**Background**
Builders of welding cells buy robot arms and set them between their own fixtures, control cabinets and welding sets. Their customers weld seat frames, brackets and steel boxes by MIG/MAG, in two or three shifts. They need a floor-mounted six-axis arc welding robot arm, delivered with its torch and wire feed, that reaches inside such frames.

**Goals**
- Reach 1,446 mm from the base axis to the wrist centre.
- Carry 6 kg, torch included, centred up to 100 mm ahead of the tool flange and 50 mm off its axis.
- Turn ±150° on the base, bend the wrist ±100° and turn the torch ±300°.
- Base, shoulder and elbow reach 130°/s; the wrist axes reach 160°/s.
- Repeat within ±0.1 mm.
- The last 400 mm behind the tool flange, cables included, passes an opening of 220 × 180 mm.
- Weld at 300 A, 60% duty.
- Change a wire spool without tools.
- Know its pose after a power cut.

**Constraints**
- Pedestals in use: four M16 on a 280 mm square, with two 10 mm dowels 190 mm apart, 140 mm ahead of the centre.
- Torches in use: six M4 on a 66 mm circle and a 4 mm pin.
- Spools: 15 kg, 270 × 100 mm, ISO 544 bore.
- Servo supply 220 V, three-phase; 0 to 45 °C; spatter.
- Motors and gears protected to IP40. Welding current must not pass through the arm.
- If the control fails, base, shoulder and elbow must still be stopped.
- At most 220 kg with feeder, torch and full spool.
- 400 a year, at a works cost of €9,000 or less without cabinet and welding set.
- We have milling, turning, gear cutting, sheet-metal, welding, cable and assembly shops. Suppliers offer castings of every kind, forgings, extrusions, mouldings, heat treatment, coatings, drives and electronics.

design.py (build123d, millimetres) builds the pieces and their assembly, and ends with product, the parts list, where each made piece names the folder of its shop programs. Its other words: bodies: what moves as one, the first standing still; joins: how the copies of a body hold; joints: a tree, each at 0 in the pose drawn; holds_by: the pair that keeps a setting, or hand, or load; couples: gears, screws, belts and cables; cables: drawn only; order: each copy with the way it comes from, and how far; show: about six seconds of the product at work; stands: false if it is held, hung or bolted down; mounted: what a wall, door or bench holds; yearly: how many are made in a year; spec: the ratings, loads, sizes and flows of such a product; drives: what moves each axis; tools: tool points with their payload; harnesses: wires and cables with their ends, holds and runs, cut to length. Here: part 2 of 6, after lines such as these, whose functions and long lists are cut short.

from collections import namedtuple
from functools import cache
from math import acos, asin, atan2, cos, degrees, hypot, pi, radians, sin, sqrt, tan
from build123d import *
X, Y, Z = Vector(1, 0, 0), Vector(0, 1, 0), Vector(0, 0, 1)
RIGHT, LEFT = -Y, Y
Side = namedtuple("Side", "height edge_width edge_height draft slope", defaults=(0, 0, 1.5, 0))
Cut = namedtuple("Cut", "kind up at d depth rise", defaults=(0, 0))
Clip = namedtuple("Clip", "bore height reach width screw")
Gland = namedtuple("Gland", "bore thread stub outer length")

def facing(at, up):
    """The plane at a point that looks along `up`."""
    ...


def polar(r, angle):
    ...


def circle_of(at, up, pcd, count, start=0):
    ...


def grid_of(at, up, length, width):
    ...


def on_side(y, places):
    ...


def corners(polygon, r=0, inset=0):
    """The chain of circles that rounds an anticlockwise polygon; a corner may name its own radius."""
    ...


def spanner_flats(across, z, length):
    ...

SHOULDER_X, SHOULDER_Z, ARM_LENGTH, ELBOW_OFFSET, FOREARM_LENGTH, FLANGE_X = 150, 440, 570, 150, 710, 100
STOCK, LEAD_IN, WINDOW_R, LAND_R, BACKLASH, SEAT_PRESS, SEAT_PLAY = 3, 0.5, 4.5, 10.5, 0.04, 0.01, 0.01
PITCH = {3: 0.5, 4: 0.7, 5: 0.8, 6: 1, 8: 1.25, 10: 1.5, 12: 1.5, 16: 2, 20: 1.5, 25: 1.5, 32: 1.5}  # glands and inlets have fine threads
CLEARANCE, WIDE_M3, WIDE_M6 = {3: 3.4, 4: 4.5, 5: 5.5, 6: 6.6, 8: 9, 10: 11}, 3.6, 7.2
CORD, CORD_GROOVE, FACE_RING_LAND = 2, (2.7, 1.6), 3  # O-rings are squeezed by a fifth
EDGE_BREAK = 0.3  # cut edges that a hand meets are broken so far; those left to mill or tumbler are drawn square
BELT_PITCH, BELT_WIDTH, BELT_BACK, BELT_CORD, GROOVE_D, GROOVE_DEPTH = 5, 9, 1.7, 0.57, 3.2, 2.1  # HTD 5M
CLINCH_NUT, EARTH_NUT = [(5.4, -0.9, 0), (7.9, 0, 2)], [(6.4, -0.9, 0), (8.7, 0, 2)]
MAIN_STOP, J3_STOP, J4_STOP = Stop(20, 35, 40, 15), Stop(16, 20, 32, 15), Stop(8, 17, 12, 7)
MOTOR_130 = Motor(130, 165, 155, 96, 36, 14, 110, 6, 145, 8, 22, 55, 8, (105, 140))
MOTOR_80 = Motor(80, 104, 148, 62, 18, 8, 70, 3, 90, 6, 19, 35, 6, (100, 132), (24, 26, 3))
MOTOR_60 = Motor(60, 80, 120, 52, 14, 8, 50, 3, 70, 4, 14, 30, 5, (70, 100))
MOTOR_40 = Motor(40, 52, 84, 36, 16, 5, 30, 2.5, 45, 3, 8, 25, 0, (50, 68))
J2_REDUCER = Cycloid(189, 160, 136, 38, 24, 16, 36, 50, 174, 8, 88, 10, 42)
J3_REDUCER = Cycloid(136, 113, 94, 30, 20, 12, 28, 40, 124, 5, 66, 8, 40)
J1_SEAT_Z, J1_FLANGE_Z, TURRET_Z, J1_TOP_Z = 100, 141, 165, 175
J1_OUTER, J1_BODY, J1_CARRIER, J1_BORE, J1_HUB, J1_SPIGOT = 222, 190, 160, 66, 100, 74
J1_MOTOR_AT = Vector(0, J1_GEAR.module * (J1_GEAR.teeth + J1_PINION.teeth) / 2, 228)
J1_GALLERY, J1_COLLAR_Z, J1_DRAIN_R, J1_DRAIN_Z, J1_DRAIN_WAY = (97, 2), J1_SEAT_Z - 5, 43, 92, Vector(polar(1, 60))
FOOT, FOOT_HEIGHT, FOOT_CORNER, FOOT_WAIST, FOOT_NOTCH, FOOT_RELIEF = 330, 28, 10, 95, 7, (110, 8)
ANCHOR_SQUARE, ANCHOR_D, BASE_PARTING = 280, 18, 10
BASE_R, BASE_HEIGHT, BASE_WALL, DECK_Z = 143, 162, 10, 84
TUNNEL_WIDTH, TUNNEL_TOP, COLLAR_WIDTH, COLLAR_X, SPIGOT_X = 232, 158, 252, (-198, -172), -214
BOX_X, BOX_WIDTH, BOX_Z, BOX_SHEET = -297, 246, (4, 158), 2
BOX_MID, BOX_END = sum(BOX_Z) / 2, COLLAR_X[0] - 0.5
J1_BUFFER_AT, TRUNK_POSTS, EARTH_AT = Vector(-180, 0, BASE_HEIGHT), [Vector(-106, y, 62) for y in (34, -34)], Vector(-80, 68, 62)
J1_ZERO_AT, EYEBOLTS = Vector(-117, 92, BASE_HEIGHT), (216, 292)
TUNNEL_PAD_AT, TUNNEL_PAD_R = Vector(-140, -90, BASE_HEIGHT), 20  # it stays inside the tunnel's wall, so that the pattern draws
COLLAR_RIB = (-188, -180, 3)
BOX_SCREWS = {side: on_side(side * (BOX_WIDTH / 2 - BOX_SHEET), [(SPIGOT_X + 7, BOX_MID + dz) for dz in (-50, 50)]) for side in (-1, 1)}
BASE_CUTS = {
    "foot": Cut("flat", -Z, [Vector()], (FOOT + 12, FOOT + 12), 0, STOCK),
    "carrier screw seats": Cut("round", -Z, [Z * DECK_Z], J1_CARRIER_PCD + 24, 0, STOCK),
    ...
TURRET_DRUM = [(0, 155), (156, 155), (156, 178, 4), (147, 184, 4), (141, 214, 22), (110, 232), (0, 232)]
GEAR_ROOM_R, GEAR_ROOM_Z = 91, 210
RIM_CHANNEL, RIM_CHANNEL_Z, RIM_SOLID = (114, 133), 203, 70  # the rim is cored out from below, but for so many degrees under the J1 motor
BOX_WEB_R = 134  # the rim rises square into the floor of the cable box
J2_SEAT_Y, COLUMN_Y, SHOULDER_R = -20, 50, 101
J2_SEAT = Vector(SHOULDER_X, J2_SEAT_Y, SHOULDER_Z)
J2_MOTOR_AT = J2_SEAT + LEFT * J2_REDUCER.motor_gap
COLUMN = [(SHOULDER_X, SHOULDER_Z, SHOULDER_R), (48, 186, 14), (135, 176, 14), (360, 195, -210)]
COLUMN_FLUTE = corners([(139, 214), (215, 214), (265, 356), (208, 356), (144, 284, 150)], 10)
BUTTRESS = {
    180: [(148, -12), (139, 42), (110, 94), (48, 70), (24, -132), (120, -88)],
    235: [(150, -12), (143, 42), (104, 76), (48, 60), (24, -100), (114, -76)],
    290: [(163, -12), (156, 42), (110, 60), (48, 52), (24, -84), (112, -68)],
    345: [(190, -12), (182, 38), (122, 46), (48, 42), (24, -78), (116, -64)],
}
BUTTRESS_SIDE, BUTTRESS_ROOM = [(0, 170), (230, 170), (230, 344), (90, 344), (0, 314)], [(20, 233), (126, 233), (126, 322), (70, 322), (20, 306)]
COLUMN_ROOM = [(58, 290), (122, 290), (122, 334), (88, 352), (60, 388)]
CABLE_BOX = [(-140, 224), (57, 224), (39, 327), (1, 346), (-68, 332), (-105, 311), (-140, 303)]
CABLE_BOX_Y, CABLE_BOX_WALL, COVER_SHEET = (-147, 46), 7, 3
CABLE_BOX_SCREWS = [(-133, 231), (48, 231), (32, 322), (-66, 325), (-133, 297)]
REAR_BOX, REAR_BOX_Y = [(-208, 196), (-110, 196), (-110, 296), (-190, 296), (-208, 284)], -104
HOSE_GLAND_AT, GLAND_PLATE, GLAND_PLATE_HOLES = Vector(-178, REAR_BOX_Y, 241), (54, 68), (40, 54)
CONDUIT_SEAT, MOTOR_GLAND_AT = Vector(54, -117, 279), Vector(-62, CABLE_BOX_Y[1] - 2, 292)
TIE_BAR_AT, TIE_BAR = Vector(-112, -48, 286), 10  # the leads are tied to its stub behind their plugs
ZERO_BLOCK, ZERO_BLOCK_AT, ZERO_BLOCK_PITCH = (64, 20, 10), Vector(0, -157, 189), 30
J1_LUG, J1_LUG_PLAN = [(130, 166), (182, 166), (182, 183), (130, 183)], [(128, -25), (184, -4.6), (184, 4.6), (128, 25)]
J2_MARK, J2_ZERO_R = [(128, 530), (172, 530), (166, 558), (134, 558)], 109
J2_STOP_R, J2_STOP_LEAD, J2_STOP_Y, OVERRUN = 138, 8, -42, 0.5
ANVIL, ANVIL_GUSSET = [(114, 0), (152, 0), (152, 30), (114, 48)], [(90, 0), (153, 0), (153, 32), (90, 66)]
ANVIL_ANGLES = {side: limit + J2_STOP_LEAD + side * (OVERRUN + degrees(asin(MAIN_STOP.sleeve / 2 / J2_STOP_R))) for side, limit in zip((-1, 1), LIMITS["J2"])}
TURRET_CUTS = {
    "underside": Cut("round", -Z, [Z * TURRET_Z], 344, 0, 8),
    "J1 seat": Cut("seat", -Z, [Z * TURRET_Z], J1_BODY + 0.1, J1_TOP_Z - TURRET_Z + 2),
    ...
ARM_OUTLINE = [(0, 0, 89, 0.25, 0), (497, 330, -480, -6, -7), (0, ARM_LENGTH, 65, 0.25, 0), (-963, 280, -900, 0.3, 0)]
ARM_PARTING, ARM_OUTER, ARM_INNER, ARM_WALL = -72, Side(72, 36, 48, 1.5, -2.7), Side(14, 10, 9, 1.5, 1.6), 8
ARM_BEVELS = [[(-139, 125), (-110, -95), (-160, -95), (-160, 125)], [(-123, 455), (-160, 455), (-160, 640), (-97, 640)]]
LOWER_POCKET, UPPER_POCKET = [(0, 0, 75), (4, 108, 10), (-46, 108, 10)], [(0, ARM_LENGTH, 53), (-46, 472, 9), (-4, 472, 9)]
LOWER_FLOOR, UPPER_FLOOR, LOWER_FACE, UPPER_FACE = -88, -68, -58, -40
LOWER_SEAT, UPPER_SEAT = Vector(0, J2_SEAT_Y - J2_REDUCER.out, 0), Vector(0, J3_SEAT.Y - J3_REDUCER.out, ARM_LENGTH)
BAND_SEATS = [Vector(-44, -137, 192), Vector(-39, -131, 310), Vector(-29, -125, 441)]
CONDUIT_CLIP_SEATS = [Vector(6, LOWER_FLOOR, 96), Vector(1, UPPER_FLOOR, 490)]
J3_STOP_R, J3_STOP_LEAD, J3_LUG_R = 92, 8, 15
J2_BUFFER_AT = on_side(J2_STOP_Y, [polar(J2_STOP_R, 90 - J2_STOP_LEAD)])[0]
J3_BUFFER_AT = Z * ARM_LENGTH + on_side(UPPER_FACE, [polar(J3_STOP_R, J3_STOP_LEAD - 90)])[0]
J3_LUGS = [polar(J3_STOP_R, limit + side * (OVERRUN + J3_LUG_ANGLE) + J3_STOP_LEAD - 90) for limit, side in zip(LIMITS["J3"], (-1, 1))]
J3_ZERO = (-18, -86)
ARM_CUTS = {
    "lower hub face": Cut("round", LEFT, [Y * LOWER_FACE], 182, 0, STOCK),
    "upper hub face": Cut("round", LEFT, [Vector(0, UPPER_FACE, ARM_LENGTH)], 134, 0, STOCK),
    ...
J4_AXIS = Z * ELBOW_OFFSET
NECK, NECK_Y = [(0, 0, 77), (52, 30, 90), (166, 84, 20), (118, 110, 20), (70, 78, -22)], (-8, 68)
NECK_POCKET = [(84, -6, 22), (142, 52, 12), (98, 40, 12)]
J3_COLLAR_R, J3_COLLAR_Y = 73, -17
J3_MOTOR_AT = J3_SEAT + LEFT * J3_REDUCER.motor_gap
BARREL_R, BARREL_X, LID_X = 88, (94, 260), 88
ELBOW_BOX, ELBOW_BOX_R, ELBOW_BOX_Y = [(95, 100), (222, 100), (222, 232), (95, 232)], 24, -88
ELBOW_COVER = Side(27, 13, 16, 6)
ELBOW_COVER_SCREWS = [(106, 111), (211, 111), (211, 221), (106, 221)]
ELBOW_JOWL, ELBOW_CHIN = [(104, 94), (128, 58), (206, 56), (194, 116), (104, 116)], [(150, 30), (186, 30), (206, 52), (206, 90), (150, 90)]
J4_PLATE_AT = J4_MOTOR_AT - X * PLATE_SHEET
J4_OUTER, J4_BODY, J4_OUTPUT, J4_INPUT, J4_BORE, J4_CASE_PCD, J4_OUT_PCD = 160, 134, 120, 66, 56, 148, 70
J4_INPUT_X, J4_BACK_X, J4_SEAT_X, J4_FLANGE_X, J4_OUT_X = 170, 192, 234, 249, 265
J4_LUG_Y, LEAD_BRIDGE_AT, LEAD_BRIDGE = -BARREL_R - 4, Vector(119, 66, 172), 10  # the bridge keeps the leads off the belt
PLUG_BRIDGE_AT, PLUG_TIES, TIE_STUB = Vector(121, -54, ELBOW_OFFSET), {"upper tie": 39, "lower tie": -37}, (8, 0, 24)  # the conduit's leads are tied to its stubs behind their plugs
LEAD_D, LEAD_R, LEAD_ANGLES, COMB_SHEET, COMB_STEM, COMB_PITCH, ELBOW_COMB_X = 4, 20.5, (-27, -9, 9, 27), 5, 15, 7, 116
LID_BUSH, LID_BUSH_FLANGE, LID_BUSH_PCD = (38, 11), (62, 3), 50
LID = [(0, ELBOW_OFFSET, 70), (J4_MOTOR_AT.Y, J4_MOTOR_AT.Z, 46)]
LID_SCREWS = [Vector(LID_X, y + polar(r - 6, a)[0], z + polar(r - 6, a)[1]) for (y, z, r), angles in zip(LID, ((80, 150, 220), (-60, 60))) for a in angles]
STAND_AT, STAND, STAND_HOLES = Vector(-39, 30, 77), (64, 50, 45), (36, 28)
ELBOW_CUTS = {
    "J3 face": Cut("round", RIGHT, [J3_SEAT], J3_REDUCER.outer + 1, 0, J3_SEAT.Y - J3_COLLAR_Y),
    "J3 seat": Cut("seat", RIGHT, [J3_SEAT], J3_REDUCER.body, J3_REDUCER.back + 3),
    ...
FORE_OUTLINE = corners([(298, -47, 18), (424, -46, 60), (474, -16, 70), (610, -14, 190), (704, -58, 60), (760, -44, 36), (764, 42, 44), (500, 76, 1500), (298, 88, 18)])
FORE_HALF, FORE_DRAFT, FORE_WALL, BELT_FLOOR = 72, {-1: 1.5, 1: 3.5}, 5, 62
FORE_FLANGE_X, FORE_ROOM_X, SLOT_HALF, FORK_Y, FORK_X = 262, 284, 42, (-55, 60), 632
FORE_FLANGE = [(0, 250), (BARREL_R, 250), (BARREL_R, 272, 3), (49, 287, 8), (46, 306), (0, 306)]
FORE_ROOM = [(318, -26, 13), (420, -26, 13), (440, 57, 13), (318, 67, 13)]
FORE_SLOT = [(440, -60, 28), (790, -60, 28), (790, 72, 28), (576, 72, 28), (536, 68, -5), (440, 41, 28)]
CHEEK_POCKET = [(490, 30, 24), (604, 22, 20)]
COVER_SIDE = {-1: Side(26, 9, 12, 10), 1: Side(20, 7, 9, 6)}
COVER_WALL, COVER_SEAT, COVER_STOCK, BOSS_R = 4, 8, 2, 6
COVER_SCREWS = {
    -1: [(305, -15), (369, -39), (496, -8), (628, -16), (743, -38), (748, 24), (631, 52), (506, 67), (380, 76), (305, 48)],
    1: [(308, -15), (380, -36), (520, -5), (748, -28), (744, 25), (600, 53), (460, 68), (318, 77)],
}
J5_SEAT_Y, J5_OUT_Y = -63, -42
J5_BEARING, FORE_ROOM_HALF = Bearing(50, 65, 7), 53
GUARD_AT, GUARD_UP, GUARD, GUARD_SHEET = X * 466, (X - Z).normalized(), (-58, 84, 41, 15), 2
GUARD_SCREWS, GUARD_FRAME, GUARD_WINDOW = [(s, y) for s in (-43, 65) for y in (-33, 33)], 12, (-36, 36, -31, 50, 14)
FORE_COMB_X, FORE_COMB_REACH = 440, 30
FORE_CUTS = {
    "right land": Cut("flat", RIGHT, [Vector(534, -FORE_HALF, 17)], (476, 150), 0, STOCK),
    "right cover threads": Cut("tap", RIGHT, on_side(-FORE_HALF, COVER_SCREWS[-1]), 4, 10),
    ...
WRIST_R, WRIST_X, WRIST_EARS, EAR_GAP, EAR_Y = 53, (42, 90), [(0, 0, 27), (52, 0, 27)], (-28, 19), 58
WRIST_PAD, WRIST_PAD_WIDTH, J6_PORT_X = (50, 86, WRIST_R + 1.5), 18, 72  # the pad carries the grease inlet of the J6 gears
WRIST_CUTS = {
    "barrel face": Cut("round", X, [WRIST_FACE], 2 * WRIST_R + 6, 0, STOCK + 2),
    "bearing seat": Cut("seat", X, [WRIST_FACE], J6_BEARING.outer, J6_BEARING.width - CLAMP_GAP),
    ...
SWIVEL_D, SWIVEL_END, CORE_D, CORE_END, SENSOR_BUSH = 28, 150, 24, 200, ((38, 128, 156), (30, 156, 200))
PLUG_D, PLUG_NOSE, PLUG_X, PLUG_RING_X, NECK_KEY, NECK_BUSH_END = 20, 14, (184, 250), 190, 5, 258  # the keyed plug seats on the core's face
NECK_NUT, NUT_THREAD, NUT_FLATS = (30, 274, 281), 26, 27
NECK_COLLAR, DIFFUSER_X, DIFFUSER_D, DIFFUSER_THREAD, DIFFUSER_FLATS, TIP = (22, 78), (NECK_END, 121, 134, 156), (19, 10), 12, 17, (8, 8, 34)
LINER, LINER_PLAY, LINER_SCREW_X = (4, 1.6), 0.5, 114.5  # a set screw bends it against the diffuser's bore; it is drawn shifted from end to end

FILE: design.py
NECK_NUT_CUTS = spanner_flats(NUT_FLATS, NECK_NUT[2] - 3, 12)
PLUG_CUTS = {"keyway": Cut("keyway", X, [Vector((PLUG_D - NECK_KEY) / 2, 0, CORE_END)], (NECK_KEY, 18), 0, NECK_KEY / 2)}
DIFFUSER_CUTS = {
    **spanner_flats(DIFFUSER_FLATS, DIFFUSER_X[0] + 10, 12),
    **{f"gas hole {k + 1}": Cut("drill", up, [up * DIFFUSER_D[1] / 2 + Z * 140], 2, 4) for k, up in enumerate((X, Y, -X, -Y))},
    "liner screw": Cut("tap through", X, [Vector(DIFFUSER_D[0] / 2, 0, LINER_SCREW_X)], 3, 7),
}

# ---- Feeder, behind the elbow
HOOD, HOOD_SHEET, HOOD_AT, HOOD_ENDS = (316, 158, 167), 1.5, Vector(-159, 35, 308), (119, 85)  # it passes beside the lower arm
HOOD_SLOT, HOOD_SLOT_X, HOOD_SLOT_Z = (62, 9), (-251, -172, -93), (163, 183, 262, 282)
TRAY, TRAY_SHEET, TRAY_WALLS = (HOOD[0], HOOD[1] - 2 * HOOD_SHEET), 4, (65, 99, 36, 36)
TRAY_AT = Vector(HOOD_AT.X, HOOD_AT.Y, STAND_AT.Z + STAND[2])
TRAY_TOP, TRAY_ENDS = TRAY_AT.Z + TRAY_SHEET, (HOOD_AT.X - HOOD[0] / 2, HOOD_AT.X + HOOD[0] / 2)
HOOD_SCREWS = {side: on_side(HOOD_AT.Y + side * TRAY[1] / 2, [(x, TRAY_AT.Z + 28) for x in (-299, -21)]) for side in (-1, 1)}
FEEDER_AT, FEEDER_FOOT, FEEDER_HOLES = Vector(-192, 44, TRAY_TOP), (190, 68, 6), (174, 50)
FEEDER_OUTLET, FEEDER_GAS, FEEDER_STUD, FEEDER_SOCKET = Vector(-97, 0, ELBOW_OFFSET), Vector(-127, -23, 148), Vector(-97, 4, 176), Vector(-127, 48, 200)
WIRE_INLET, GUIDE_D = Vector(TRAY_ENDS[0], 0, ELBOW_OFFSET), 11
VALVE_AT, VALVE, VALVE_HOLES, VALVE_PORT_Z = Vector(-62, -23, TRAY_TOP), (24, 22, 52), 36, 22
VENT_D, VENT_PITCH = 4.5, 14
VENTS = [(-295, 88, 19, 1), (-295, -24, 15, 1), (-288, -17, 14, 1), (-295, -10, 5, 2), (-81, 60, 5, 2), (-81, 4, 1, 4)]  # first hole and counts of each field
TRAY_CUTS = {
    "vents": Cut("round", Z, [Vector(x + i * VENT_PITCH, y + j * VENT_PITCH, TRAY_TOP) for x, y, across, along in VENTS for i in range(across) for j in range(along)], VENT_D, 5),
    "feeder window": Cut("window", Z, [Vector(-172, 29, TRAY_TOP)], (112, 78), 5),
    "knob hole": Cut("round", Z, [FEEDER_AT - X * 68], 30, 5),
    "stand screws": Cut("round", Z, grid_of(Vector(STAND_AT.X, STAND_AT.Y, TRAY_TOP), Z, *STAND_HOLES), CLEARANCE[6], 5),
    "cable window": Cut("window", X, [Vector(TRAY_ENDS[1], 9, 164)], (76, 54), 5),
    "wire inlet": Cut("tap through", -X, [WIRE_INLET], 12, 4),
    "feeder threads": Cut("tap through", Z, grid_of(FEEDER_AT, Z, *FEEDER_HOLES), 4, 4),
    "valve threads": Cut("tap through", Z, circle_of(VALVE_AT, Z, VALVE_HOLES, 2), 4, 4),
    "right hood threads": Cut("tap through", RIGHT, HOOD_SCREWS[-1], 4, 4),
    "left hood threads": Cut("tap through", LEFT, HOOD_SCREWS[1], 4, 4),
}

# ---- Spool, on the turret's left
SPOOL_AT, SPOOL_D, SPOOL_WIDTH, SPOOL_BORE = Vector(6, 217, 450), 270, 100, 51  # D270 spool of 15 kg
POST_SHEET, POST_Y, POST_TOE, POST_BEND = 10, 208, 70, 16
POST = [(-44, 390), (46, 418), (46, 482), (-56, 505), (-44, 590), (-139, 590), (-139, 552), (-108, 470)]
# The spool turns with a hub for the ISO 544 bore of 50.5 to 53 and its driving hole at 44.5, and a hand nut keeps it on
HUB_D, HUB_FLANGE, HUB_WEB, HUB_THREAD, DRIVE_PIN_AT, HAND_NUT, HAND_NUT_STUB = 50, (106, 8), 5, (36, 2), Vector(polar(44.5, 22.5)), (78, 11), 16
SPOOL_PCD, SPINDLE_D, SPINDLE_LENGTH, DRAG_NECK = 25, 38, 64, (16, 80)
CIRCLIP_SEAT, CIRCLIP_GROOVE, CIRCLIP, CIRCLIP_Z = (20, 72), (19, 1.3), (2.6, 4, 1.2), SPINDLE_LENGTH + HUB_WEB + 0.1  # DIN 471 20 x 1.2 keeps the hub on
# The brake lies inside the hub and is set once: a spring under a self-locking nut presses a keyed washer and its lining on the hub's web
DRAG_RING, DRAG_WASHER, DRAG_STUD, TAB = (33, 28, 4), 3, (12, 1.75), (3, 1.6)
DRAG_SPRING = {"wire": 2.2, "outer": 23, "active_coils": 3, "free_length": 27, "fitted_length": 18}
DRAG_RING_Z = SPINDLE_LENGTH + HUB_WEB
DRAG_SPRING_Z = DRAG_RING_Z + DRAG_RING[2] + DRAG_WASHER
COVER_STUD, COVER_SHOULDER_Z, COVER_DISC, KNOB = (8, 20), 113, (60, 3), (44, 12)  # the knob clamps the cover against a shoulder, clear of the drag nut
SPOOL_COVER, SPOOL_COVER_SHEET, SPOOL_COVER_DRAFT, SPOOL_COVER_R = (320, 92), 2.1, 3, 10  # sheet of 3, thinned by drawing
SPOOL_SPINDLE_CUTS = {
    "threads": Cut("tap", -Z, circle_of(Z * (POST_Y - SPOOL_AT.Y), Z, SPOOL_PCD, 4, 45), 6, 14),
    "washer keyway": Cut("keyway", X, [Vector(DRAG_NECK[0] / 2 - TAB[1], 0, DRAG_NECK[1] - 3)], (TAB[0], 12), 0, TAB[1] + 2),
    "cover keyway": Cut("keyway", X, [Vector(COVER_STUD[0] / 2 - TAB[1], 0, COVER_SHOULDER_Z + COVER_STUD[1] / 2)], (TAB[0], COVER_STUD[1] + 4), 0, TAB[1] + 2),
}
SPOOL_HUB_CUTS = {"drive pin": Cut("tap through", Z, [DRIVE_PIN_AT], 6, HUB_FLANGE[1])}
HAND_NUT_CUTS = {"flutes": Cut("round", Z, circle_of(Z * (SPOOL_WIDTH + HAND_NUT[1]), Z, HAND_NUT[0] + 8, 8), 18, HAND_NUT[1] + 0.5)}
GUIDE_AT, GUIDE_POST = Vector(-124, POST_Y, 574), (22, 73)
GUIDE_EYE = SPOOL_AT.Y + SPOOL_WIDTH / 2 - POST_Y
GUIDE_CUTS = {
    "eye": Cut("drill", X, [Vector(GUIDE_POST[0] / 2, 0, GUIDE_EYE)], GUIDE_D + 0.2, GUIDE_POST[0]),
    "thread": Cut("tap", -Z, [Vector()], 8, 14),
    "set screw": Cut("tap through", Z, [Z * GUIDE_POST[1]], 5, 9),
}
WIRE_SLOT_ANGLE = 180 + degrees(asin(2 * (GUIDE_AT.Z - SPOOL_AT.Z) / SPOOL_COVER[0]))
SPOOL_COVER_CUTS = {
    "wire slot": Cut("window", X, [Vector(SPOOL_COVER[0] / 2 + 1, 0, -SPOOL_COVER[1] + 18)], (30, 54), 8),
    "stud hole": Cut("drill", -Z, [Vector()], CLEARANCE[COVER_STUD[0]], 2 * SPOOL_COVER_SHEET),
}

# ---- Connector box and cable fittings
BOARD, BOARD_AT, BOARD_HOLES, SPACER = (68, 150, 1.6), Vector(-252, -20, BOX_Z[0] + 8), (58, 140), (4.2, 8)
CELL_Y, HOLDER_HOLE = (-56, -36, -16), Vector(23.25, -6)  # AA cell holders
PANEL_SOCKET, PANEL_WINDOW, PANEL_HOLES = (43, 113), (35, 86), (32, 103)  # size 16B bulkhead housing
POWER_AT, SIGNAL_AT, BOX_EARTH_AT = Vector(BOX_X, 78, 88), Vector(BOX_X, 22, 88), Vector(-232, BOX_WIDTH / 2 - BOX_SHEET, 50)
INLETS = {"weld": (Vector(BOX_X, -40, 90), 20), "feeder": (Vector(BOX_X, -84, 90), 20), "gas": (Vector(BOX_X, -62, 128), 12)}
INLET_KEY, INLET_KEYS = (2.5, 4), {"weld": 4, "feeder": 2}  # keys in notches of the box take the twist that locks the plugs
HATCH_AT, HATCH, HATCH_WINDOW, HATCH_PITCH = Vector(BOX_X, -56, 39), (108, 56), (76, 44), 94  # in front of the cells
SOCKET_SCREWS, HATCH_SCREWS = [at for socket in (POWER_AT, SIGNAL_AT) for at in grid_of(socket, X, *PANEL_HOLES)], circle_of(HATCH_AT, X, HATCH_PITCH, 2)
BOX_CUTS = {
    "hatch window": Cut("window", -X, [HATCH_AT], HATCH_WINDOW, 3),
    "socket windows": Cut("window", -X, [POWER_AT, SIGNAL_AT], PANEL_WINDOW, 3),
    **{f"{name} inlet": Cut("round", -X, [at], d + 0.4, 3) for name, (at, d) in INLETS.items()},
    "spacer holes": Cut("round", -Z, grid_of(Vector(BOARD_AT.X, BOARD_AT.Y, BOX_Z[0]), Z, *BOARD_HOLES), SPACER[0], 3),
    "nut holes": Cut("round", -X, SOCKET_SCREWS + HATCH_SCREWS, CLINCH_NUT[0][0], 3),
}
BOX_SIDE_CUTS = {
    -1: {"screws": Cut("round", LEFT, BOX_SCREWS[-1], 6, 3)},
    1: {"screws": Cut("round", RIGHT, BOX_SCREWS[1], 6, 3), "earth hole": Cut("round", RIGHT, [BOX_EARTH_AT], EARTH_NUT[0][0], 3)},
}
CONDUIT_D = 27.5
CONDUIT_GLAND, HOSE_GLAND, LEAD_GLAND = Gland(CONDUIT_D, 32, 10, 39, 10), Gland(19, 25, 8, 31, 18), Gland(12.2, 25, 8, 31, 20)
TORCH_PLUG, GUIDE_COUPLING = Gland(8, 20, 10, 24, 18), Gland(GUIDE_D, TRAY_CUTS["wire inlet"].d, 7, 19, 24)
CONDUIT_CLIP, HOSE_BAND = Clip(CONDUIT_D, 18, 27, 17, 5), Clip(19, 12, 18, 12, 4)
CLIP_WALL, INLET_STUB, EARTH_HEXAGON = 2.5, 14, 4
ELBOW_CONDUIT_SEAT = Vector(150, ELBOW_BOX_Y - ELBOW_COVER.height, 137)
LID_BAND_AT = Vector(LID_X - COVER_SHEET, -48, ELBOW_OFFSET + HOSE_BAND.reach)
LID_CUTS = {
    "screws": Cut("round", X, LID_SCREWS, CLEARANCE[4], 4),
    "torch cable": Cut("round", X, [J4_AXIS + X * LID_X], LID_BUSH[0], 4),
    "bush threads": Cut("tap through", -X, circle_of(J4_AXIS + X * LID_BAND_AT.X, -X, LID_BUSH_PCD, 2, 90), 4, 4),
    "band thread": Cut("tap through", -X, [LID_BAND_AT], 4, 4),
}
GLAND_PLATE_CUTS = {"screws": Cut("round", -Z, grid_of(Vector(), Z, *GLAND_PLATE_HOLES), CLEARANCE[4], 5), "gland": Cut("tap through", -Z, [Vector()], HOSE_GLAND.thread, 5)}
J4_PLATE_CUTS = {"motor threads": Cut("tap through", -Z, circle_of(Vector(), Z, MOTOR_60.pcd, 4, 45), MOTOR_60.screw, 5)}
J5_PLATE_CUTS = {"motor threads": Cut("tap through", -Z, circle_of(Vector(), Z, MOTOR_40.pcd, 4, 45), MOTOR_40.screw, 5)}
J6_PLATE_CUTS = {"gearbox screws": J5_PLATE_CUTS["motor threads"]._replace(kind="round", d=CLEARANCE[3])}


# ---- Sketches and features that several pieces share


def outline(circles, inset=0, rounding=0):
    """Arcs and their common tangents, anticlockwise round a chain of circles."""
    full = [c if len(c) == 5 else (*c, 1, 0) for c in circles]
    chain = [(Vector(x + shift * rounding, y), r - inset - shrink * rounding) for x, y, r, shrink, shift in full]
    if len(chain) == 1:
        return Wire.make_circle(chain[0][1], Plane(chain[0][0]))
    headings = [atan2((b - a).Y, (b - a).X) + asin((ra - rb) / (b - a).length) for (a, ra), (b, rb) in zip(chain, chain[1:] + chain[:1])]
    arcs = []
    for k, (centre, r) in enumerate(chain):
        sweep = (headings[k] - headings[k - 1]) % (2 * pi) - (2 * pi if r < 0 else 0)
        arcs.append([centre + Vector(sin(a), -cos(a)) * r for a in (headings[k - 1] + sweep * f for f in (0, 0.5, 1))])
    return Wire([edge for arc, after in zip(arcs, arcs[1:] + arcs[:1]) for edge in (Edge.make_three_point_arc(*arc), Edge.make_line(arc[2], after[0]))])


def oblong(x0, x1, y0, y1, r):
    return corners([(x0, y0), (x1, y0), (x1, y1), (x0, y1)], r)


def slab(circles, plane, above=None, below=None, inset=0):
    """A cast body: its outline lofted to both sides of a plane, with draft and rounded edges."""
    faces = []
    for way, side in ((1, above), (-1, below)):
        wires = [plane * outline(circles, inset)]
        if side:
            for angle in (0, 22.5, 45, 67.5, 90) if side.edge_width else (0,):
                height = side.height - side.edge_height * (1 - sin(radians(angle)))
                section = outline(circles, inset + height * tan(radians(side.draft)), side.edge_width * (1 - cos(radians(angle))))
                wires.append(plane * Pos(0, 0, way * height) * Rot(way * side.slope * height / side.height, 0, 0) * section)
            faces += Shell.make_loft(wires[:2], ruled=True).faces()
            if side.edge_width:
                faces += Shell.make_loft(wires[1:]).faces()
        faces.append(Face(wires[-1]))
    return Solid(Shell(faces)).fix()


def side_plane(y):
    """The x-z plane at y."""
    return Plane.XZ.offset(-y)


def outward(side, shape):
    """The sides of a slab that grows only to the robot's right (-1) or left (1)."""
    return (shape, None) if side < 0 else (None, shape)


def gable(x0, x1, z0, z1, half):
    """The room between ends that lean in from the parting at y = 0."""
    lean = half * tan(radians(1.1))
    plan = [(x0, 0), (x0 + lean, -half), (x1 - lean, -half), (x1, 0), (x1 - lean, half), (x0 + lean, half)]
    return Solid.extrude(Face(Wire.make_polygon([(x, y, z0) for x, y in plan])), Z * (z1 - z0))


def turned(profile, at=(0, 0, 0), up=Z):
    """A body of revolution from corners (radius, height, fillet)."""
    with BuildPart() as body:
        with BuildSketch(Plane.XZ) as section:
            Polygon(*[p[:2] for p in profile], align=None)
            for corner in (p for p in profile if len(p) > 2):
                fillet(section.vertices().sort_by_distance(corner[:2])[0], corner[2])
        revolve(axis=Axis.Z)
    return facing(at, up) * body.part.solid()


def rod(d, start, end, at=(0, 0, 0), up=Z):
    return Solid.make_cylinder(d / 2, end - start, facing(at, up).offset(start))


def boss(r, height, at, up, draft=2):
    """A drafted boss whose top, of radius r, lies at a point."""
    return Solid.make_cone(r + height * tan(radians(draft)), r, height, facing(at, up).offset(-height))


def tap_drill(d):
    return round(d - PITCH[d] + 0.01, 1)


def ream_drill(d):
    return round(d - 0.2, 1) if d < 13 else round(d) - 0.25


def drilled_depth(cut):
    return cut.depth + {"tap": 3 * PITCH.get(cut.d, 0), "tap through": 2 * PITCH.get(cut.d, 0), "ream": 2}.get(cut.kind, 0)


def cut_shape(cut):
    """What one machined feature takes away, below z = 0."""
    top = cut.rise + 0.5 * bool(cut.rise)
    if cut.kind in ("flat", "window", "keyway"):
        with BuildPart() as room:
            with BuildSketch(Plane.XY.offset(top)):
                if cut.kind == "keyway":
                    SlotOverall(*reversed(cut.d), rotation=90)
                else:
                    RectangleRounded(*cut.d, WINDOW_R if cut.kind == "window" else LAND_R)
            extrude(amount=-top - cut.depth)
        return room.part
    r, depth = cut.d / 2, drilled_depth(cut)
    if cut.kind == "groove":
        return turned([(r, 0), (r, -depth), (r + CORD_GROOVE[0], -depth), (r + CORD_GROOVE[0], 0)])
    if cut.kind == "seat":
        wall = [(r + LEAD_IN, 0), (r, -LEAD_IN), (r, -depth), (0, -depth)]
    elif cut.kind in ("tap", "ream"):
        core = tap_drill(cut.d) / 2 if cut.kind == "tap" else ream_drill(cut.d) / 2
        wall = [(r, top), (r, -cut.depth), (core, -cut.depth), (core, -depth), (0, -depth - core * tan(radians(20)))]
    else:
        wall = [(r, top), (r, -depth), (0, -depth - r * tan(radians({"drill": 20, "jig ream": 31}.get(cut.kind, 0))))]
    return turned([(0, top), *wall])


def machine(cuts):
    """Takes a table of machined features out of the part being built."""
    for cut in cuts.values():
        shape = cut_shape(cut)
        with Locations(*[facing(at, cut.up) for at in cut.at]):
            add(shape, mode=Mode.SUBTRACT)


def tip_d(gear):
    return gear.module * (gear.teeth + 2 + 2 * gear.shift)


def gear_face(gear):
    """Involute teeth of 20 degrees; they reach just past the turned blank."""
    m, angle = gear.module, radians(20)
    pitch = m * gear.teeth / 2
    base, root, tip = pitch * cos(angle), pitch + m * (gear.shift - 1.25), tip_d(gear) / 2 + 0.05
    half = (pi / 2 + 2 * gear.shift * tan(angle) - BACKLASH) / gear.teeth + tan(angle) - angle
    foot = max(base, root)
    flank = [(r, degrees(half - tan(acos(base / r)) + acos(base / r))) for r in (foot, (foot + tip) / 2, tip)]
    edges, pace = [], 360 / gear.teeth
    for k in range(gear.teeth):
        rising, falling, after = ([polar(r, pace * (k + gear.phase + step) + side * a) for r, a in [(root, flank[0][1]), *flank]] for step, side in ((0, -1), (0, 1), (1, -1)))
        edges += [Edge.make_three_point_arc(*rising[1:]), Edge.make_line(rising[3], falling[3]), Edge.make_three_point_arc(*falling[:0:-1]), Edge.make_line(falling[0], after[0])]
        if base > root:
            edges += [Edge.make_line(*rising[:2]), Edge.make_line(*falling[:2])]
    return Face(Wire(edges))


def pulley_d(teeth):
    return round(teeth * BELT_PITCH / pi - 2 * BELT_CORD, 2)


def belt_grooves(teeth, z):
    with BuildSketch(Plane.XY.offset(z)) as grooves:
        with PolarLocations(pulley_d(teeth) / 2 - GROOVE_DEPTH + GROOVE_D, teeth):
            SlotOverall(2 * GROOVE_D, GROOVE_D)
    return grooves.sketch


# ---- Castings: the skin with its machining stock, the rooms that cores leave, and the finished piece


@cache
def base_skin():
    parting, half = Plane.XY.offset(BASE_PARTING), FOOT / 2
    edge = [(FOOT_CORNER - half, -half), (-FOOT_WAIST - FOOT_NOTCH, -half), (-FOOT_WAIST, FOOT_NOTCH - half)]
    edge += [(-x, y) for x, y in reversed(edge)]
    foot = [tuple(Vector(p).rotate(Axis.Z, 90 * k))[:2] for k in range(4) for p in edge]
    tunnel = Side(TUNNEL_TOP - BASE_PARTING, 4, 4, 1)
    with BuildPart() as skin:
        add(slab(corners(foot, 5), parting, Side(FOOT_HEIGHT - BASE_PARTING), Side(BASE_PARTING + STOCK)))
        width, height = FOOT_RELIEF
        with BuildSketch(Plane.XZ, Plane.YZ):
            with Locations((0, -STOCK)):
                Trapezoid(width + 8, height + STOCK, 70, align=(Align.CENTER, Align.MIN))
        extrude(amount=FOOT, both=True, mode=Mode.SUBTRACT)
        add(turned([(0, 20), (BASE_R + 12, 20), (BASE_R + 1, FOOT_HEIGHT + 3, 5), (BASE_R - 1.5, BASE_HEIGHT + STOCK), (0, BASE_HEIGHT + STOCK)]))
        add(slab(oblong(COLLAR_X[0], -60, -TUNNEL_WIDTH / 2, TUNNEL_WIDTH / 2, 8), parting, tunnel._replace(height=tunnel.height - 2)))
        add(slab(oblong(SPIGOT_X - 6, COLLAR_X[1], -COLLAR_WIDTH / 2, COLLAR_WIDTH / 2, 8), parting, Side(tunnel.height, draft=1), Side(BASE_PARTING - BOX_Z[0])))
        add(slab(oblong(*COLLAR_RIB[:2], -COLLAR_WIDTH / 2 - COLLAR_RIB[2], COLLAR_WIDTH / 2 + COLLAR_RIB[2], 3.5), parting, Side(tunnel.height - 1, draft=1)))
        add([boss(23, 10, J1_BUFFER_AT + Z * STOCK, Z), boss(10, 10, J1_ZERO_AT + Z * (STOCK - 1), Z), boss(TUNNEL_PAD_R, 10, TUNNEL_PAD_AT, Z)])
        # Well of the J1 reducer
        well, seat = BASE_R - BASE_WALL, J1_CARRIER / 2
        add(turned([(0, J1_SEAT_Z + STOCK), (seat - 4, J1_SEAT_Z + STOCK), (seat - 3, J1_SEAT_Z + 6), (seat + 8, J1_SEAT_Z + 6), (seat + 12, J1_SEAT_Z - 4, 4), (well - 3, J1_SEAT_Z - 4, 6), (well - 1, BASE_HEIGHT + 4), (0, BASE_HEIGHT + 4)]), mode=Mode.SUBTRACT)
        add(rod(18, seat, well + 3, Z * J1_DRAIN_Z, J1_DRAIN_WAY))  # rib over the grease drain
    return skin.part


@cache
def base_rooms():
    """The cable room under the deck and its tunnel to the connector box"""
    r, half = BASE_R - BASE_WALL, TUNNEL_WIDTH / 2 - BASE_WALL
    with BuildPart() as room:
        add(slab(oblong(SPIGOT_X - 20, -60, -half, half, 10), Plane.XY.offset(18), Side(TUNNEL_TOP - 31, 6, 6, 1)))
        add(rod(2 * BASE_R - 4, DECK_Z - 8, BASE_HEIGHT), mode=Mode.SUBTRACT)
        add(turned([(0, -30), (r - 1, -30), (r, BASE_PARTING), (r - 2, DECK_Z, 6), (84, DECK_Z), (78, DECK_Z - STOCK), (0, DECK_Z - STOCK)]))
        add([boss(11, 30, at - Z * STOCK, -Z) for at in (*TRUNK_POSTS, EARTH_AT)], mode=Mode.SUBTRACT)
        add(boss(22, 32, J1_BUFFER_AT - Z * (MAIN_STOP.depth + 10), -Z), mode=Mode.SUBTRACT)
    return [room.part]


def make_base():
    with BuildPart() as base:
        add(base_skin())
        add(base_rooms(), mode=Mode.SUBTRACT)
        machine(BASE_CUTS)
    return base.part


def anvil(polygon, side):
    """The outline of a J2 anvil, behind (-1) or below (1) the shoulder."""
    along, behind = (Vector(polar(1, 90 - ANVIL_ANGLES[side] - side * turn)) for turn in (0, 90))
    return corners([tuple(Vector(SHOULDER_X, SHOULDER_Z) + along * r + behind * t)[:2] for r, t in polygon[::-side]], 5)


@cache
def turret_skin():
    depth = STOCK - CABLE_BOX_Y[0]
    face = Side(STOCK - J2_SEAT_Y, 3, 3)
    with BuildPart() as skin:
        buttress = Solid.make_loft([Pos(0, 0, z) * outline(corners(points, 18)) for z, points in BUTTRESS.items()])
        add(buttress & slab(corners(BUTTRESS_SIDE, 6), Plane.XZ, Side(140), Side(140)))
        add(boss(SHOULDER_R + 1, 80, J2_SEAT + Y * 2, LEFT, 14), mode=Mode.SUBTRACT)
        add(turned(TURRET_DRUM) & slab(oblong(-170, 170, TURRET_Z - 5.5, 225, 6), Plane.XZ, *[Side(160, draft=1.1)] * 2))
        add(slab(COLUMN, Plane.XZ, face, Side(COLUMN_Y, 7, 7)))
        add(slab(corners(J2_MARK, 5), Plane.XZ, Side(face.height), Side(4)))
        add(slab(corners(J1_LUG, 3), Plane.XZ, Side(30), Side(30)) & Solid.extrude(Face(Wire.make_polygon(J1_LUG_PLAN)), Z * SHOULDER_Z))
        add(slab(anvil(ANVIL_GUSSET, -1), Plane.XZ, Side(face.height - 4), Side(16, 4, 4), -0.5))
        add([slab(anvil(ANVIL, side), Plane.XZ, Side(-J2_STOP_Y - STOCK), inset=-1) for side in (-1, 1)])
        add(slab(corners(CABLE_BOX, 8, -2.5), Plane.XZ, Side(depth, draft=1), Side(CABLE_BOX_Y[1], 5, 5, 1)))
        add(rod(2 * BOX_WEB_R, TURRET_Z, SHOULDER_Z) & slab(oblong(CABLE_BOX[0][0], CONDUIT_SEAT.X, RIM_CHANNEL_Z, J1_MOTOR_AT.Z, 4), Plane.XZ, Side(depth, draft=1)))
        add(slab(corners(REAR_BOX, 8, -2), Plane.XZ, Side(STOCK - REAR_BOX_Y, draft=1), Side(CABLE_BOX_Y[1] - 6, 5, 5, 1)))
        add(slab(oblong(30, CONDUIT_SEAT.X + 5, CONDUIT_SEAT.Z - 50, CONDUIT_SEAT.Z + 28, 8), Plane.XZ, Side(depth - 5, draft=1)))
        add(slab(oblong(-37, 37, 174, 201, 6), Plane.XZ, Side(STOCK - ZERO_BLOCK_AT.Y, draft=1)))
        # Pads of the J1 motor and the spool post, and the recess of the J2 motor
        add(slab(oblong(-46, 46, 176, J1_MOTOR_AT.Z + 5, 6), Plane.XZ, None, Side(147, draft=1)))
        add(slab(oblong(-108, -30, 176, J1_MOTOR_AT.Z + 4, 6), Plane.XZ, None, Side(116, draft=1)))
        add(boss(MOTOR_130.corner / 2 + 4, 30, J2_MOTOR_AT + Y * STOCK, RIGHT), mode=Mode.SUBTRACT)
        add(boss(J2_REDUCER.body / 2 - 4, 30, Vector(SHOULDER_X, 0, SHOULDER_Z), LEFT), mode=Mode.SUBTRACT)
        add(boss(MOTOR_130.pilot / 2 - 5, 30, Vector(SHOULDER_X, 0, SHOULDER_Z), RIGHT), mode=Mode.SUBTRACT)
    return skin.part

@cache
def turret_rooms():
    """Gear room with the rim's channel, cable room, and the flute between the column's front ribs."""
    inner, outer = RIM_CHANNEL
    with BuildPart() as gears:
        add(turned([(0, 100), (outer + 3, 140), (outer + 3, TURRET_Z), (0, TURRET_Z)]))
        add(turret_skin(), mode=Mode.SUBTRACT)
        add(turned([(0, 140), (GEAR_ROOM_R, 140), (GEAR_ROOM_R, GEAR_ROOM_Z, 5), (0, GEAR_ROOM_Z)]))
        with BuildSketch(Plane.XZ.rotated((0, 0, 90 + RIM_SOLID / 2))) as channel:
            Polygon((inner, 150), (outer, 150), (outer - 1, RIM_CHANNEL_Z), (inner + 1, RIM_CHANNEL_Z), align=None)
            fillet(channel.vertices().group_by(Axis.Y)[-1], 6)
        revolve(axis=Axis.Z, revolution_arc=360 - RIM_SOLID)
    with BuildPart() as cables:
        add(slab(corners(CABLE_BOX, 12, CABLE_BOX_WALL - 2.5), Plane.XZ, Side(-CABLE_BOX_Y[0] - 8, 4, 4, 1), Side(CABLE_BOX_Y[1] - CABLE_BOX_WALL, 4, 4, 1)))
        add(slab(corners(REAR_BOX, 10, CABLE_BOX_WALL - 2), Plane.XZ, Side(-REAR_BOX_Y - 14, 4, 4, 1), Side(CABLE_BOX_Y[1] - 14, 4, 4, 1)))
        add(slab(corners(BUTTRESS_ROOM, 20), Plane.XZ, Side(56, 17, 36), Side(38, 12, 12)))
        add(slab(corners(COLUMN_ROOM, 8), Plane.XZ, Side(7, 5, 5), Side(35, 5, 5)))
        add([rod(310, 180, 227), rod(TIE_BAR, -70, 40, TIE_BAR_AT), rod(*TIE_STUB, TIE_BAR_AT, RIGHT)], mode=Mode.SUBTRACT)
        add([boss(7, 20, at + Y * 16, LEFT) for at in on_side(CABLE_BOX_Y[0], CABLE_BOX_SCREWS)], mode=Mode.SUBTRACT)
        add(slab(corners(CABLE_BOX, 12, 14), side_plane(CABLE_BOX_Y[0] + 12), Side(45)))
    flute = slab(COLUMN_FLUTE, Plane.XZ, Side(5, 4, 4), Side(34, 8, 8))
    return [gears.part, cables.part, flute]


def make_turret():
    with BuildPart() as turret:
        add(turret_skin())
        add(turret_rooms(), mode=Mode.SUBTRACT)
        machine(TURRET_CUTS)
    return turret.part


@cache
def arm_skin():
    with BuildPart() as skin:
        add(slab(ARM_OUTLINE, side_plane(ARM_PARTING), ARM_OUTER, ARM_INNER))
        with BuildSketch(Plane.YZ):
            for bevel in ARM_BEVELS:
                Polygon(*bevel, align=None)
        extrude(amount=100, both=True, mode=Mode.SUBTRACT)
        add(boss(82, 10, Y * (LOWER_FACE + STOCK), LEFT))
        add(boss(59, 10, Vector(0, UPPER_FACE + STOCK, ARM_LENGTH), LEFT))
        add(slab(oblong(52, 68, ARM_LENGTH - 10, ARM_LENGTH + 10, 4), side_plane(ARM_PARTING), None, Side(UPPER_FACE - ARM_PARTING - 1, draft=1)))
        add([boss(MAIN_STOP.sleeve / 2, 18, J2_BUFFER_AT + Y * STOCK, LEFT, 10), boss(J3_STOP.sleeve / 2, 10, J3_BUFFER_AT + Y * STOCK, LEFT, 10)])
        add([boss(7, 9, at + RIGHT * STOCK, RIGHT, 10) for at in BAND_SEATS])
        add([boss(reducer.carrier / 2 - 4, 20, at + Y * STOCK, RIGHT) for reducer, at in ((J2_REDUCER, LOWER_SEAT), (J3_REDUCER, UPPER_SEAT))], mode=Mode.SUBTRACT)
    return skin.part


@cache
def arm_rooms():
    """The two hub pockets and the conduit's tunnel between them."""
    outer = ARM_OUTER._replace(height=ARM_OUTER.height - ARM_WALL, edge_width=30, edge_height=40)
    inner = ARM_INNER._replace(height=ARM_INNER.height - ARM_WALL, edge_width=6, edge_height=4)
    with BuildPart() as room:
        add(slab(ARM_OUTLINE, side_plane(ARM_PARTING), outer, inner, ARM_WALL))
        split(bisect_by=Plane.XY.offset(CONDUIT_CLIP_SEATS[0].Z + 14), keep=Keep.TOP)
        split(bisect_by=Plane.XY.offset(CONDUIT_CLIP_SEATS[1].Z - 14), keep=Keep.BOTTOM)
        add([boss(stop.pin - 1, stop.depth + 6, at + RIGHT * (stop.depth + 11), RIGHT) for stop, at in ((MAIN_STOP, J2_BUFFER_AT), (J3_STOP, J3_BUFFER_AT))], mode=Mode.SUBTRACT)
        add(slab(LOWER_POCKET, side_plane(LOWER_FLOOR - 22), Side(55), Side(20, 4, 4)))
        add(slab(UPPER_POCKET, side_plane(UPPER_FLOOR - 28), Side(55), Side(26, 4, 4)))
    return [room.part]


def make_lower_arm():
    with BuildPart() as arm:
        add(arm_skin())
        add(arm_rooms(), mode=Mode.SUBTRACT)
        machine(ARM_CUTS)
    return arm.part


@cache
def elbow_skin():
    back, front = BARREL_X
    with BuildPart() as skin:
        add(turned([(0, back - 2), (BARREL_R - 22, back - 2), (BARREL_R - 2, back + 7, 8), (BARREL_R - 2, 226), (BARREL_R, 230), (BARREL_R, front + 8), (0, front + 8)], J4_AXIS, X) & gable(0, front + 4, 0, 300, 100))
        add(slab(NECK, Plane.XZ, Side(-NECK_Y[0], 5, 5), Side(NECK_Y[1], 12, 14)))
        add(boss(J3_COLLAR_R, -J3_COLLAR_Y, Y * J3_COLLAR_Y, RIGHT))
        add(slab(corners(ELBOW_BOX, ELBOW_BOX_R + 2.3, -2.3), Plane.XZ, Side(STOCK - ELBOW_BOX_Y)))
        add(slab(corners(ELBOW_JOWL, 11), Plane.XZ, Side(80, 7, 7)))
        add(slab(corners(ELBOW_CHIN, 9), Plane.XZ, Side(22, 6, 6), Side(NECK_Y[1] + 2, 6, 6)))
        add(slab(oblong(front - 24, front, ELBOW_OFFSET - 12, ELBOW_OFFSET + 12, 4), Plane.XZ, Side(-J4_LUG_Y, draft=1)))
        add(slab(oblong(66, 82, -16, 4, 4), Plane.XZ, Side(-J3_COLLAR_Y - 1, draft=1)))
        # Belt case, pad of the feeder stand, stop lugs and pockets on the motor side
        add(Solid.extrude(Face(Plane.YZ * outline(LID)), X * front) & gable(LID_X - 5.5, J4_PLATE_AT.X + 5.5, 0, 300, 175))
        add(slab(oblong(STAND_AT.X - 26, STAND_AT.X + 36, 30, STAND_AT.Z + 4, 6), Plane.XZ, Side(4), Side(58)))
        add(slab([(*J3_LUGS[0], J3_LUG_R + 2), (0, 0, 60)], Plane.XZ, Side(-NECK_Y[0] - 1), Side(18, 5, 5)))
        add(slab([(*J3_ZERO, 10), (0, 0, 50)], Plane.XZ, Side(-NECK_Y[0] - 1), Side(8)))
        add([boss(J3_LUG_R, -UPPER_FACE - STOCK - 1, at, RIGHT, 1.5) for at in on_side(UPPER_FACE + STOCK, J3_LUGS)])
        add(slab(NECK_POCKET, side_plane(NECK_Y[1] + 3), Side(NECK_Y[1] - 1, 5, 5, 2)), mode=Mode.SUBTRACT)
        add(boss(MOTOR_80.corner / 2 + 4, 40, J3_MOTOR_AT + Y * STOCK, RIGHT), mode=Mode.SUBTRACT)
        add(boss(J3_REDUCER.body / 2 - 4, 20, Vector(), LEFT), mode=Mode.SUBTRACT)
        add(boss(MOTOR_80.pilot / 2 - 5, 40, Vector(), RIGHT), mode=Mode.SUBTRACT)
    return skin.part


@cache
def elbow_rooms():
    """The barrel's bore, the belt room and the cable room behind the side cover"""
    seat, flange = J4_BODY / 2 - STOCK, J4_OUTER / 2 - STOCK
    with BuildPart() as room:
        add(turned([(0, 100), (50, 100), (78, 110, 6), (78, J4_BACK_X - 8, 5), (seat, J4_BACK_X), (seat, J4_SEAT_X + STOCK), (flange, J4_SEAT_X + STOCK), (flange, 285), (0, 320)], J4_AXIS, X))
        add(Solid.extrude(Face(Plane.YZ * outline(LID, 13)), X * (J4_PLATE_AT.X - 8)) & gable(LID_X - 24, 200, 0, 300, 175))
        add(slab(oblong(106, 184, 112, 220, 24), side_plane(-30), Side(85)))
        add([rod(LEAD_BRIDGE, -80, 60, LEAD_BRIDGE_AT), rod(LEAD_BRIDGE, -70, 80, PLUG_BRIDGE_AT)], mode=Mode.SUBTRACT)
        add([rod(*TIE_STUB, at, Y) for at in (LEAD_BRIDGE_AT, *(PLUG_BRIDGE_AT + Z * z for z in PLUG_TIES.values()))], mode=Mode.SUBTRACT)
        add([rod(10, -17, 0, at, X) for at in ELBOW_CUTS["plate threads"].at], mode=Mode.SUBTRACT)
    return [room.part]


def make_elbow_housing():
    with BuildPart() as housing:
        add(elbow_skin())
        add(elbow_rooms(), mode=Mode.SUBTRACT)
        machine(ELBOW_CUTS)
    return housing.part


def rim_inset(side):
    return FORE_HALF * tan(radians(FORE_DRAFT[side]))


@cache
def forearm_skin():
    with BuildPart() as pockets:  # belt rooms
        for side in (-1, 1):
            mouth = side_plane(side * (FORE_HALF + STOCK + 1))
            add(slab(FORE_OUTLINE, mouth, *outward(-side, Side(FORE_HALF + STOCK - BELT_FLOOR - 1, draft=2)), rim_inset(side) + FORE_WALL))
            add(slab(CHEEK_POCKET, mouth, *outward(-side, Side(FORE_HALF + STOCK - SLOT_HALF - FORE_WALL, 4, 4, 3))))
            add([boss(BOSS_R, 16, at, Y * side) for at in on_side(side * (FORE_HALF + STOCK + 2), COVER_SCREWS[side])], mode=Mode.SUBTRACT)
        add(boss(J5_BEARING.outer / 2 + 5, 8, FORE_CUTS["bearing seat"].at[0], LEFT), mode=Mode.SUBTRACT)
        add(boss(4.5, 8, FORE_CUTS["J5 zero hole"].at[0] + RIGHT, LEFT), mode=Mode.SUBTRACT)
    with BuildPart() as skin:
        add(slab(FORE_OUTLINE, Plane.XZ, *[Side(FORE_HALF + STOCK, draft=FORE_DRAFT[side]) for side in (-1, 1)]))
        add(turned(FORE_FLANGE, up=X) & gable(FORE_FLANGE_X - 4, 400, -100, 100, 100))
        add(slab(oblong(FORE_FLANGE_X - 2, FORE_FLANGE_X + 14, -12, 12, 4), Plane.XZ, Side(-J4_LUG_Y, draft=1)))
        add(slab(oblong(FORE_FLANGE_X + 4, FORE_FLANGE_X + 25, 46, 84, 4), Plane.XZ, Side(4), Side(31, 3, 3)))  # rib for the stop pin
        add(pockets.part, mode=Mode.SUBTRACT)
    return skin.part


@cache
def forearm_rooms():
    """The motor room, the slot for the torch cable and the fork's opening."""
    seat = facing(GUARD_AT, GUARD_UP)
    with BuildPart() as frame:  # the guard's seat, notched for the screws of J4
        with BuildSketch(seat):
            Rectangle(240, 2 * BELT_FLOOR)
        extrude(amount=-GUARD_FRAME)
        with BuildSketch(Plane.YZ):
            add(Face(outline(oblong(*GUARD_WINDOW))))
        extrude(amount=FORK_X, mode=Mode.SUBTRACT)
        add([rod(2 * BOSS_R, -GUARD_FRAME, 0, at, GUARD_UP) for at in FORE_CUTS["guard threads"].at])
        add([rod(11.5, 0, FORK_X, at, X) for at in FORE_CUTS["J4 screws"].at], mode=Mode.SUBTRACT)
        add(forearm_skin(), mode=Mode.INTERSECT)
    with BuildPart() as room:
        add(slab(FORE_SLOT, Plane.XZ, Side(SLOT_HALF, 14, 20), Side(SLOT_HALF, 14, 20)))
        add(slab(oblong(FORK_X, 830, -95, 110, 24), Plane.XZ, Side(-FORK_Y[0], 12, 12), Side(FORK_Y[1], 16, 16)))
        add(slab(FORE_ROOM, Plane.XZ, Side(FORE_ROOM_HALF, 5, 5), Side(FORE_ROOM_HALF, 5, 5, FORE_DRAFT[1])))
        add(turned([(0, 218), (23, 228), (23, FORE_ROOM_X + STOCK), (41, FORE_ROOM_X + STOCK), (41, 326), (0, 326)], up=X))
        add(frame.part, mode=Mode.SUBTRACT)
        with Locations((FORE_COMB_X, FORE_COMB_REACH - 5, 0)):  # lug of the comb
            Box(10, SLOT_HALF, COMB_STEM, align=(Align.MAX, Align.MIN, Align.CENTER), mode=Mode.SUBTRACT)
    return [room.part]


def make_forearm():
    with BuildPart() as forearm:
        add(forearm_skin())
        add(forearm_rooms(), mode=Mode.SUBTRACT)
        machine(FORE_CUTS)
    return forearm.part


def cover_casting(circles, inset, y, shape, screws, pads=()):
    """Skin and room of a shallow cover on the land at y, with stock on its rim and a boss at each screw."""
    side = 1 if y > 0 else -1
    parting, inset = side_plane(y - side * COVER_STOCK), inset - COVER_STOCK * tan(radians(shape.draft))
    outer = shape._replace(height=shape.height + COVER_STOCK)
    hollow = shape._replace(height=outer.height - COVER_WALL, edge_width=shape.edge_width - 3, edge_height=shape.edge_height - 3)
    with BuildPart() as room:
        add(slab(circles, parting, *(hollow, Side(10, draft=3))[::-side], inset + COVER_WALL))
        add([*pads, *(boss(BOSS_R, shape.height + 13, at, Y * -side, 5) for at in on_side(y - side * 13, screws))], mode=Mode.SUBTRACT)
    return slab(circles, parting, *outward(side, outer), inset), room.part


def cover_cuts(land, screws):
    """The rim that lies on a machined land, and the screw recesses."""
    y = land.at[0].Y
    return {
        "rim": land._replace(up=-land.up),
        "screws": Cut("drill", -land.up, on_side(y, screws), CLEARANCE[4], COVER_SEAT + 1),
        "screw recesses": Cut("round", land.up, on_side(y + land.up.Y * COVER_SEAT, screws), 12, 0, 20),
    }


FORE_COVER_CUTS = {side: cover_cuts(FORE_CUTS[land], COVER_SCREWS[side]) for side, land in ((-1, "right land"), (1, "left land"))}
ELBOW_COVER_CUTS = cover_cuts(ELBOW_CUTS["cover land"], ELBOW_COVER_SCREWS) | {"conduit thread": Cut("tap through", RIGHT, [ELBOW_CONDUIT_SEAT], CONDUIT_GLAND.thread, 10)}


def forearm_cover_casting(side):
    return cover_casting(FORE_OUTLINE, rim_inset(side), side * FORE_HALF, COVER_SIDE[side], COVER_SCREWS[side])


def elbow_cover_casting():
    return cover_casting(corners(ELBOW_BOX, ELBOW_BOX_R), 0, ELBOW_BOX_Y, ELBOW_COVER, ELBOW_COVER_SCREWS, [boss(21, 7, ELBOW_CONDUIT_SEAT + Y * 9, LEFT, 6)])


def finished_cover(skin, room, cuts):
    with BuildPart() as cover:
        add(skin)
        add(room, mode=Mode.SUBTRACT)
        machine(cuts)
    return cover.part


def make_right_cover():
    return finished_cover(*forearm_cover_casting(-1), FORE_COVER_CUTS[-1])


def make_left_cover():
    return finished_cover(*forearm_cover_casting(1), FORE_COVER_CUTS[1])


def make_elbow_cover():
    return finished_cover(*elbow_cover_casting(), ELBOW_COVER_CUTS)


@cache
def wrist_skin():
    back, front = WRIST_X
    with BuildPart() as skin:
        add(turned([(0, back - 6), (WRIST_R - 12, back - 6), (WRIST_R, back + 3, 6), (WRIST_R, front + 8), (0, front + 8)], up=X) & gable(back - 1, front + STOCK, -70, 70, 70))
        add(slab(WRIST_EARS, Plane.XZ, Side(2 - J5_OUT_Y + 2, 2, 2), Side(EAR_Y + STOCK)))
        add(slab(oblong(*WRIST_PAD[:2], WRIST_R - 8, WRIST_PAD[2], 2), Plane.XZ, *[Side(WRIST_PAD_WIDTH / 2)] * 2))
    return skin.part


@cache
def wrist_rooms():
    """The way of the torch cable between the ears and through the barrel."""
    with BuildPart() as room:
        add(slab(oblong(-50, WRIST_X[0], -34, 34, 8), Plane.XZ, Side(-EAR_GAP[0], 4, 4), Side(EAR_GAP[1], 4, 4)))
        add(turned([(0, 30), (22, 30), (22, 54), (36, 55), (37, 112), (0, 130)], up=X))
    return [room.part]


def make_wrist_body():
    with BuildPart() as body:
        add(wrist_skin())
        add(wrist_rooms(), mode=Mode.SUBTRACT)
        machine(WRIST_CUTS)
    return body.part


# ---- Sheet metal


def long_edges(faces, t):
    """The edges in which the cut faces of a sheet meet its two sides."""
    return [edge for face in faces for edge in face.edges() if abs(edge.length - t) > 0.001]


def openings(sheet):
    """The edges of a sheet's holes, slots and windows."""
    return [edge for face in sheet.faces() for wire in face.inner_wires() for edge in wire.edges()]


def pan(plane, length, width, t, heights, brushed=False):
    """A sheet with its edges bent up at a radius of one thickness; heights toward -x, +x, -y and +y. Two heights make a channel."""
    a, b = length / 2 - 2 * t, width / 2 - 2 * t * (len(heights) > 2)
    with BuildPart() as sheet:
        Box(2 * a, 2 * b, t, align=(Align.CENTER, Align.CENTER, Align.MIN))
        for out, reach, half, height in zip((-X, X, -Y, Y), (a, a, b, b), (b, b, a, a), heights):
            along = out.cross(Z)
            with BuildSketch(Plane(out * reach - along * half + Z * 2 * t, x_dir=out, z_dir=along)):
                Circle(2 * t)
                Circle(t, mode=Mode.SUBTRACT)
                Rectangle(2 * t, 2 * t, align=(Align.MIN, Align.MAX), mode=Mode.INTERSECT)
                with Locations((t, 0)):
                    Rectangle(t, height - 2 * t, align=Align.MIN)
            wall = extrude(amount=2 * half, mode=Mode.PRIVATE).solid()
            if brushed:
                cut_faces = [*wall.faces().filter_by(Axis((0, 0, 0), along)), wall.faces().sort_by(Axis.Z)[-1]]
                wall = wall.chamfer(EDGE_BREAK, None, long_edges(cut_faces, t))
            add(wall)
    return plane * sheet.part


BOX_PLANE, TRAY_PLANE, HOOD_PLANE = Plane((BOX_X, 0, BOX_MID), x_dir=Z, z_dir=X), facing(TRAY_AT, Z), facing(HOOD_AT, -Z)
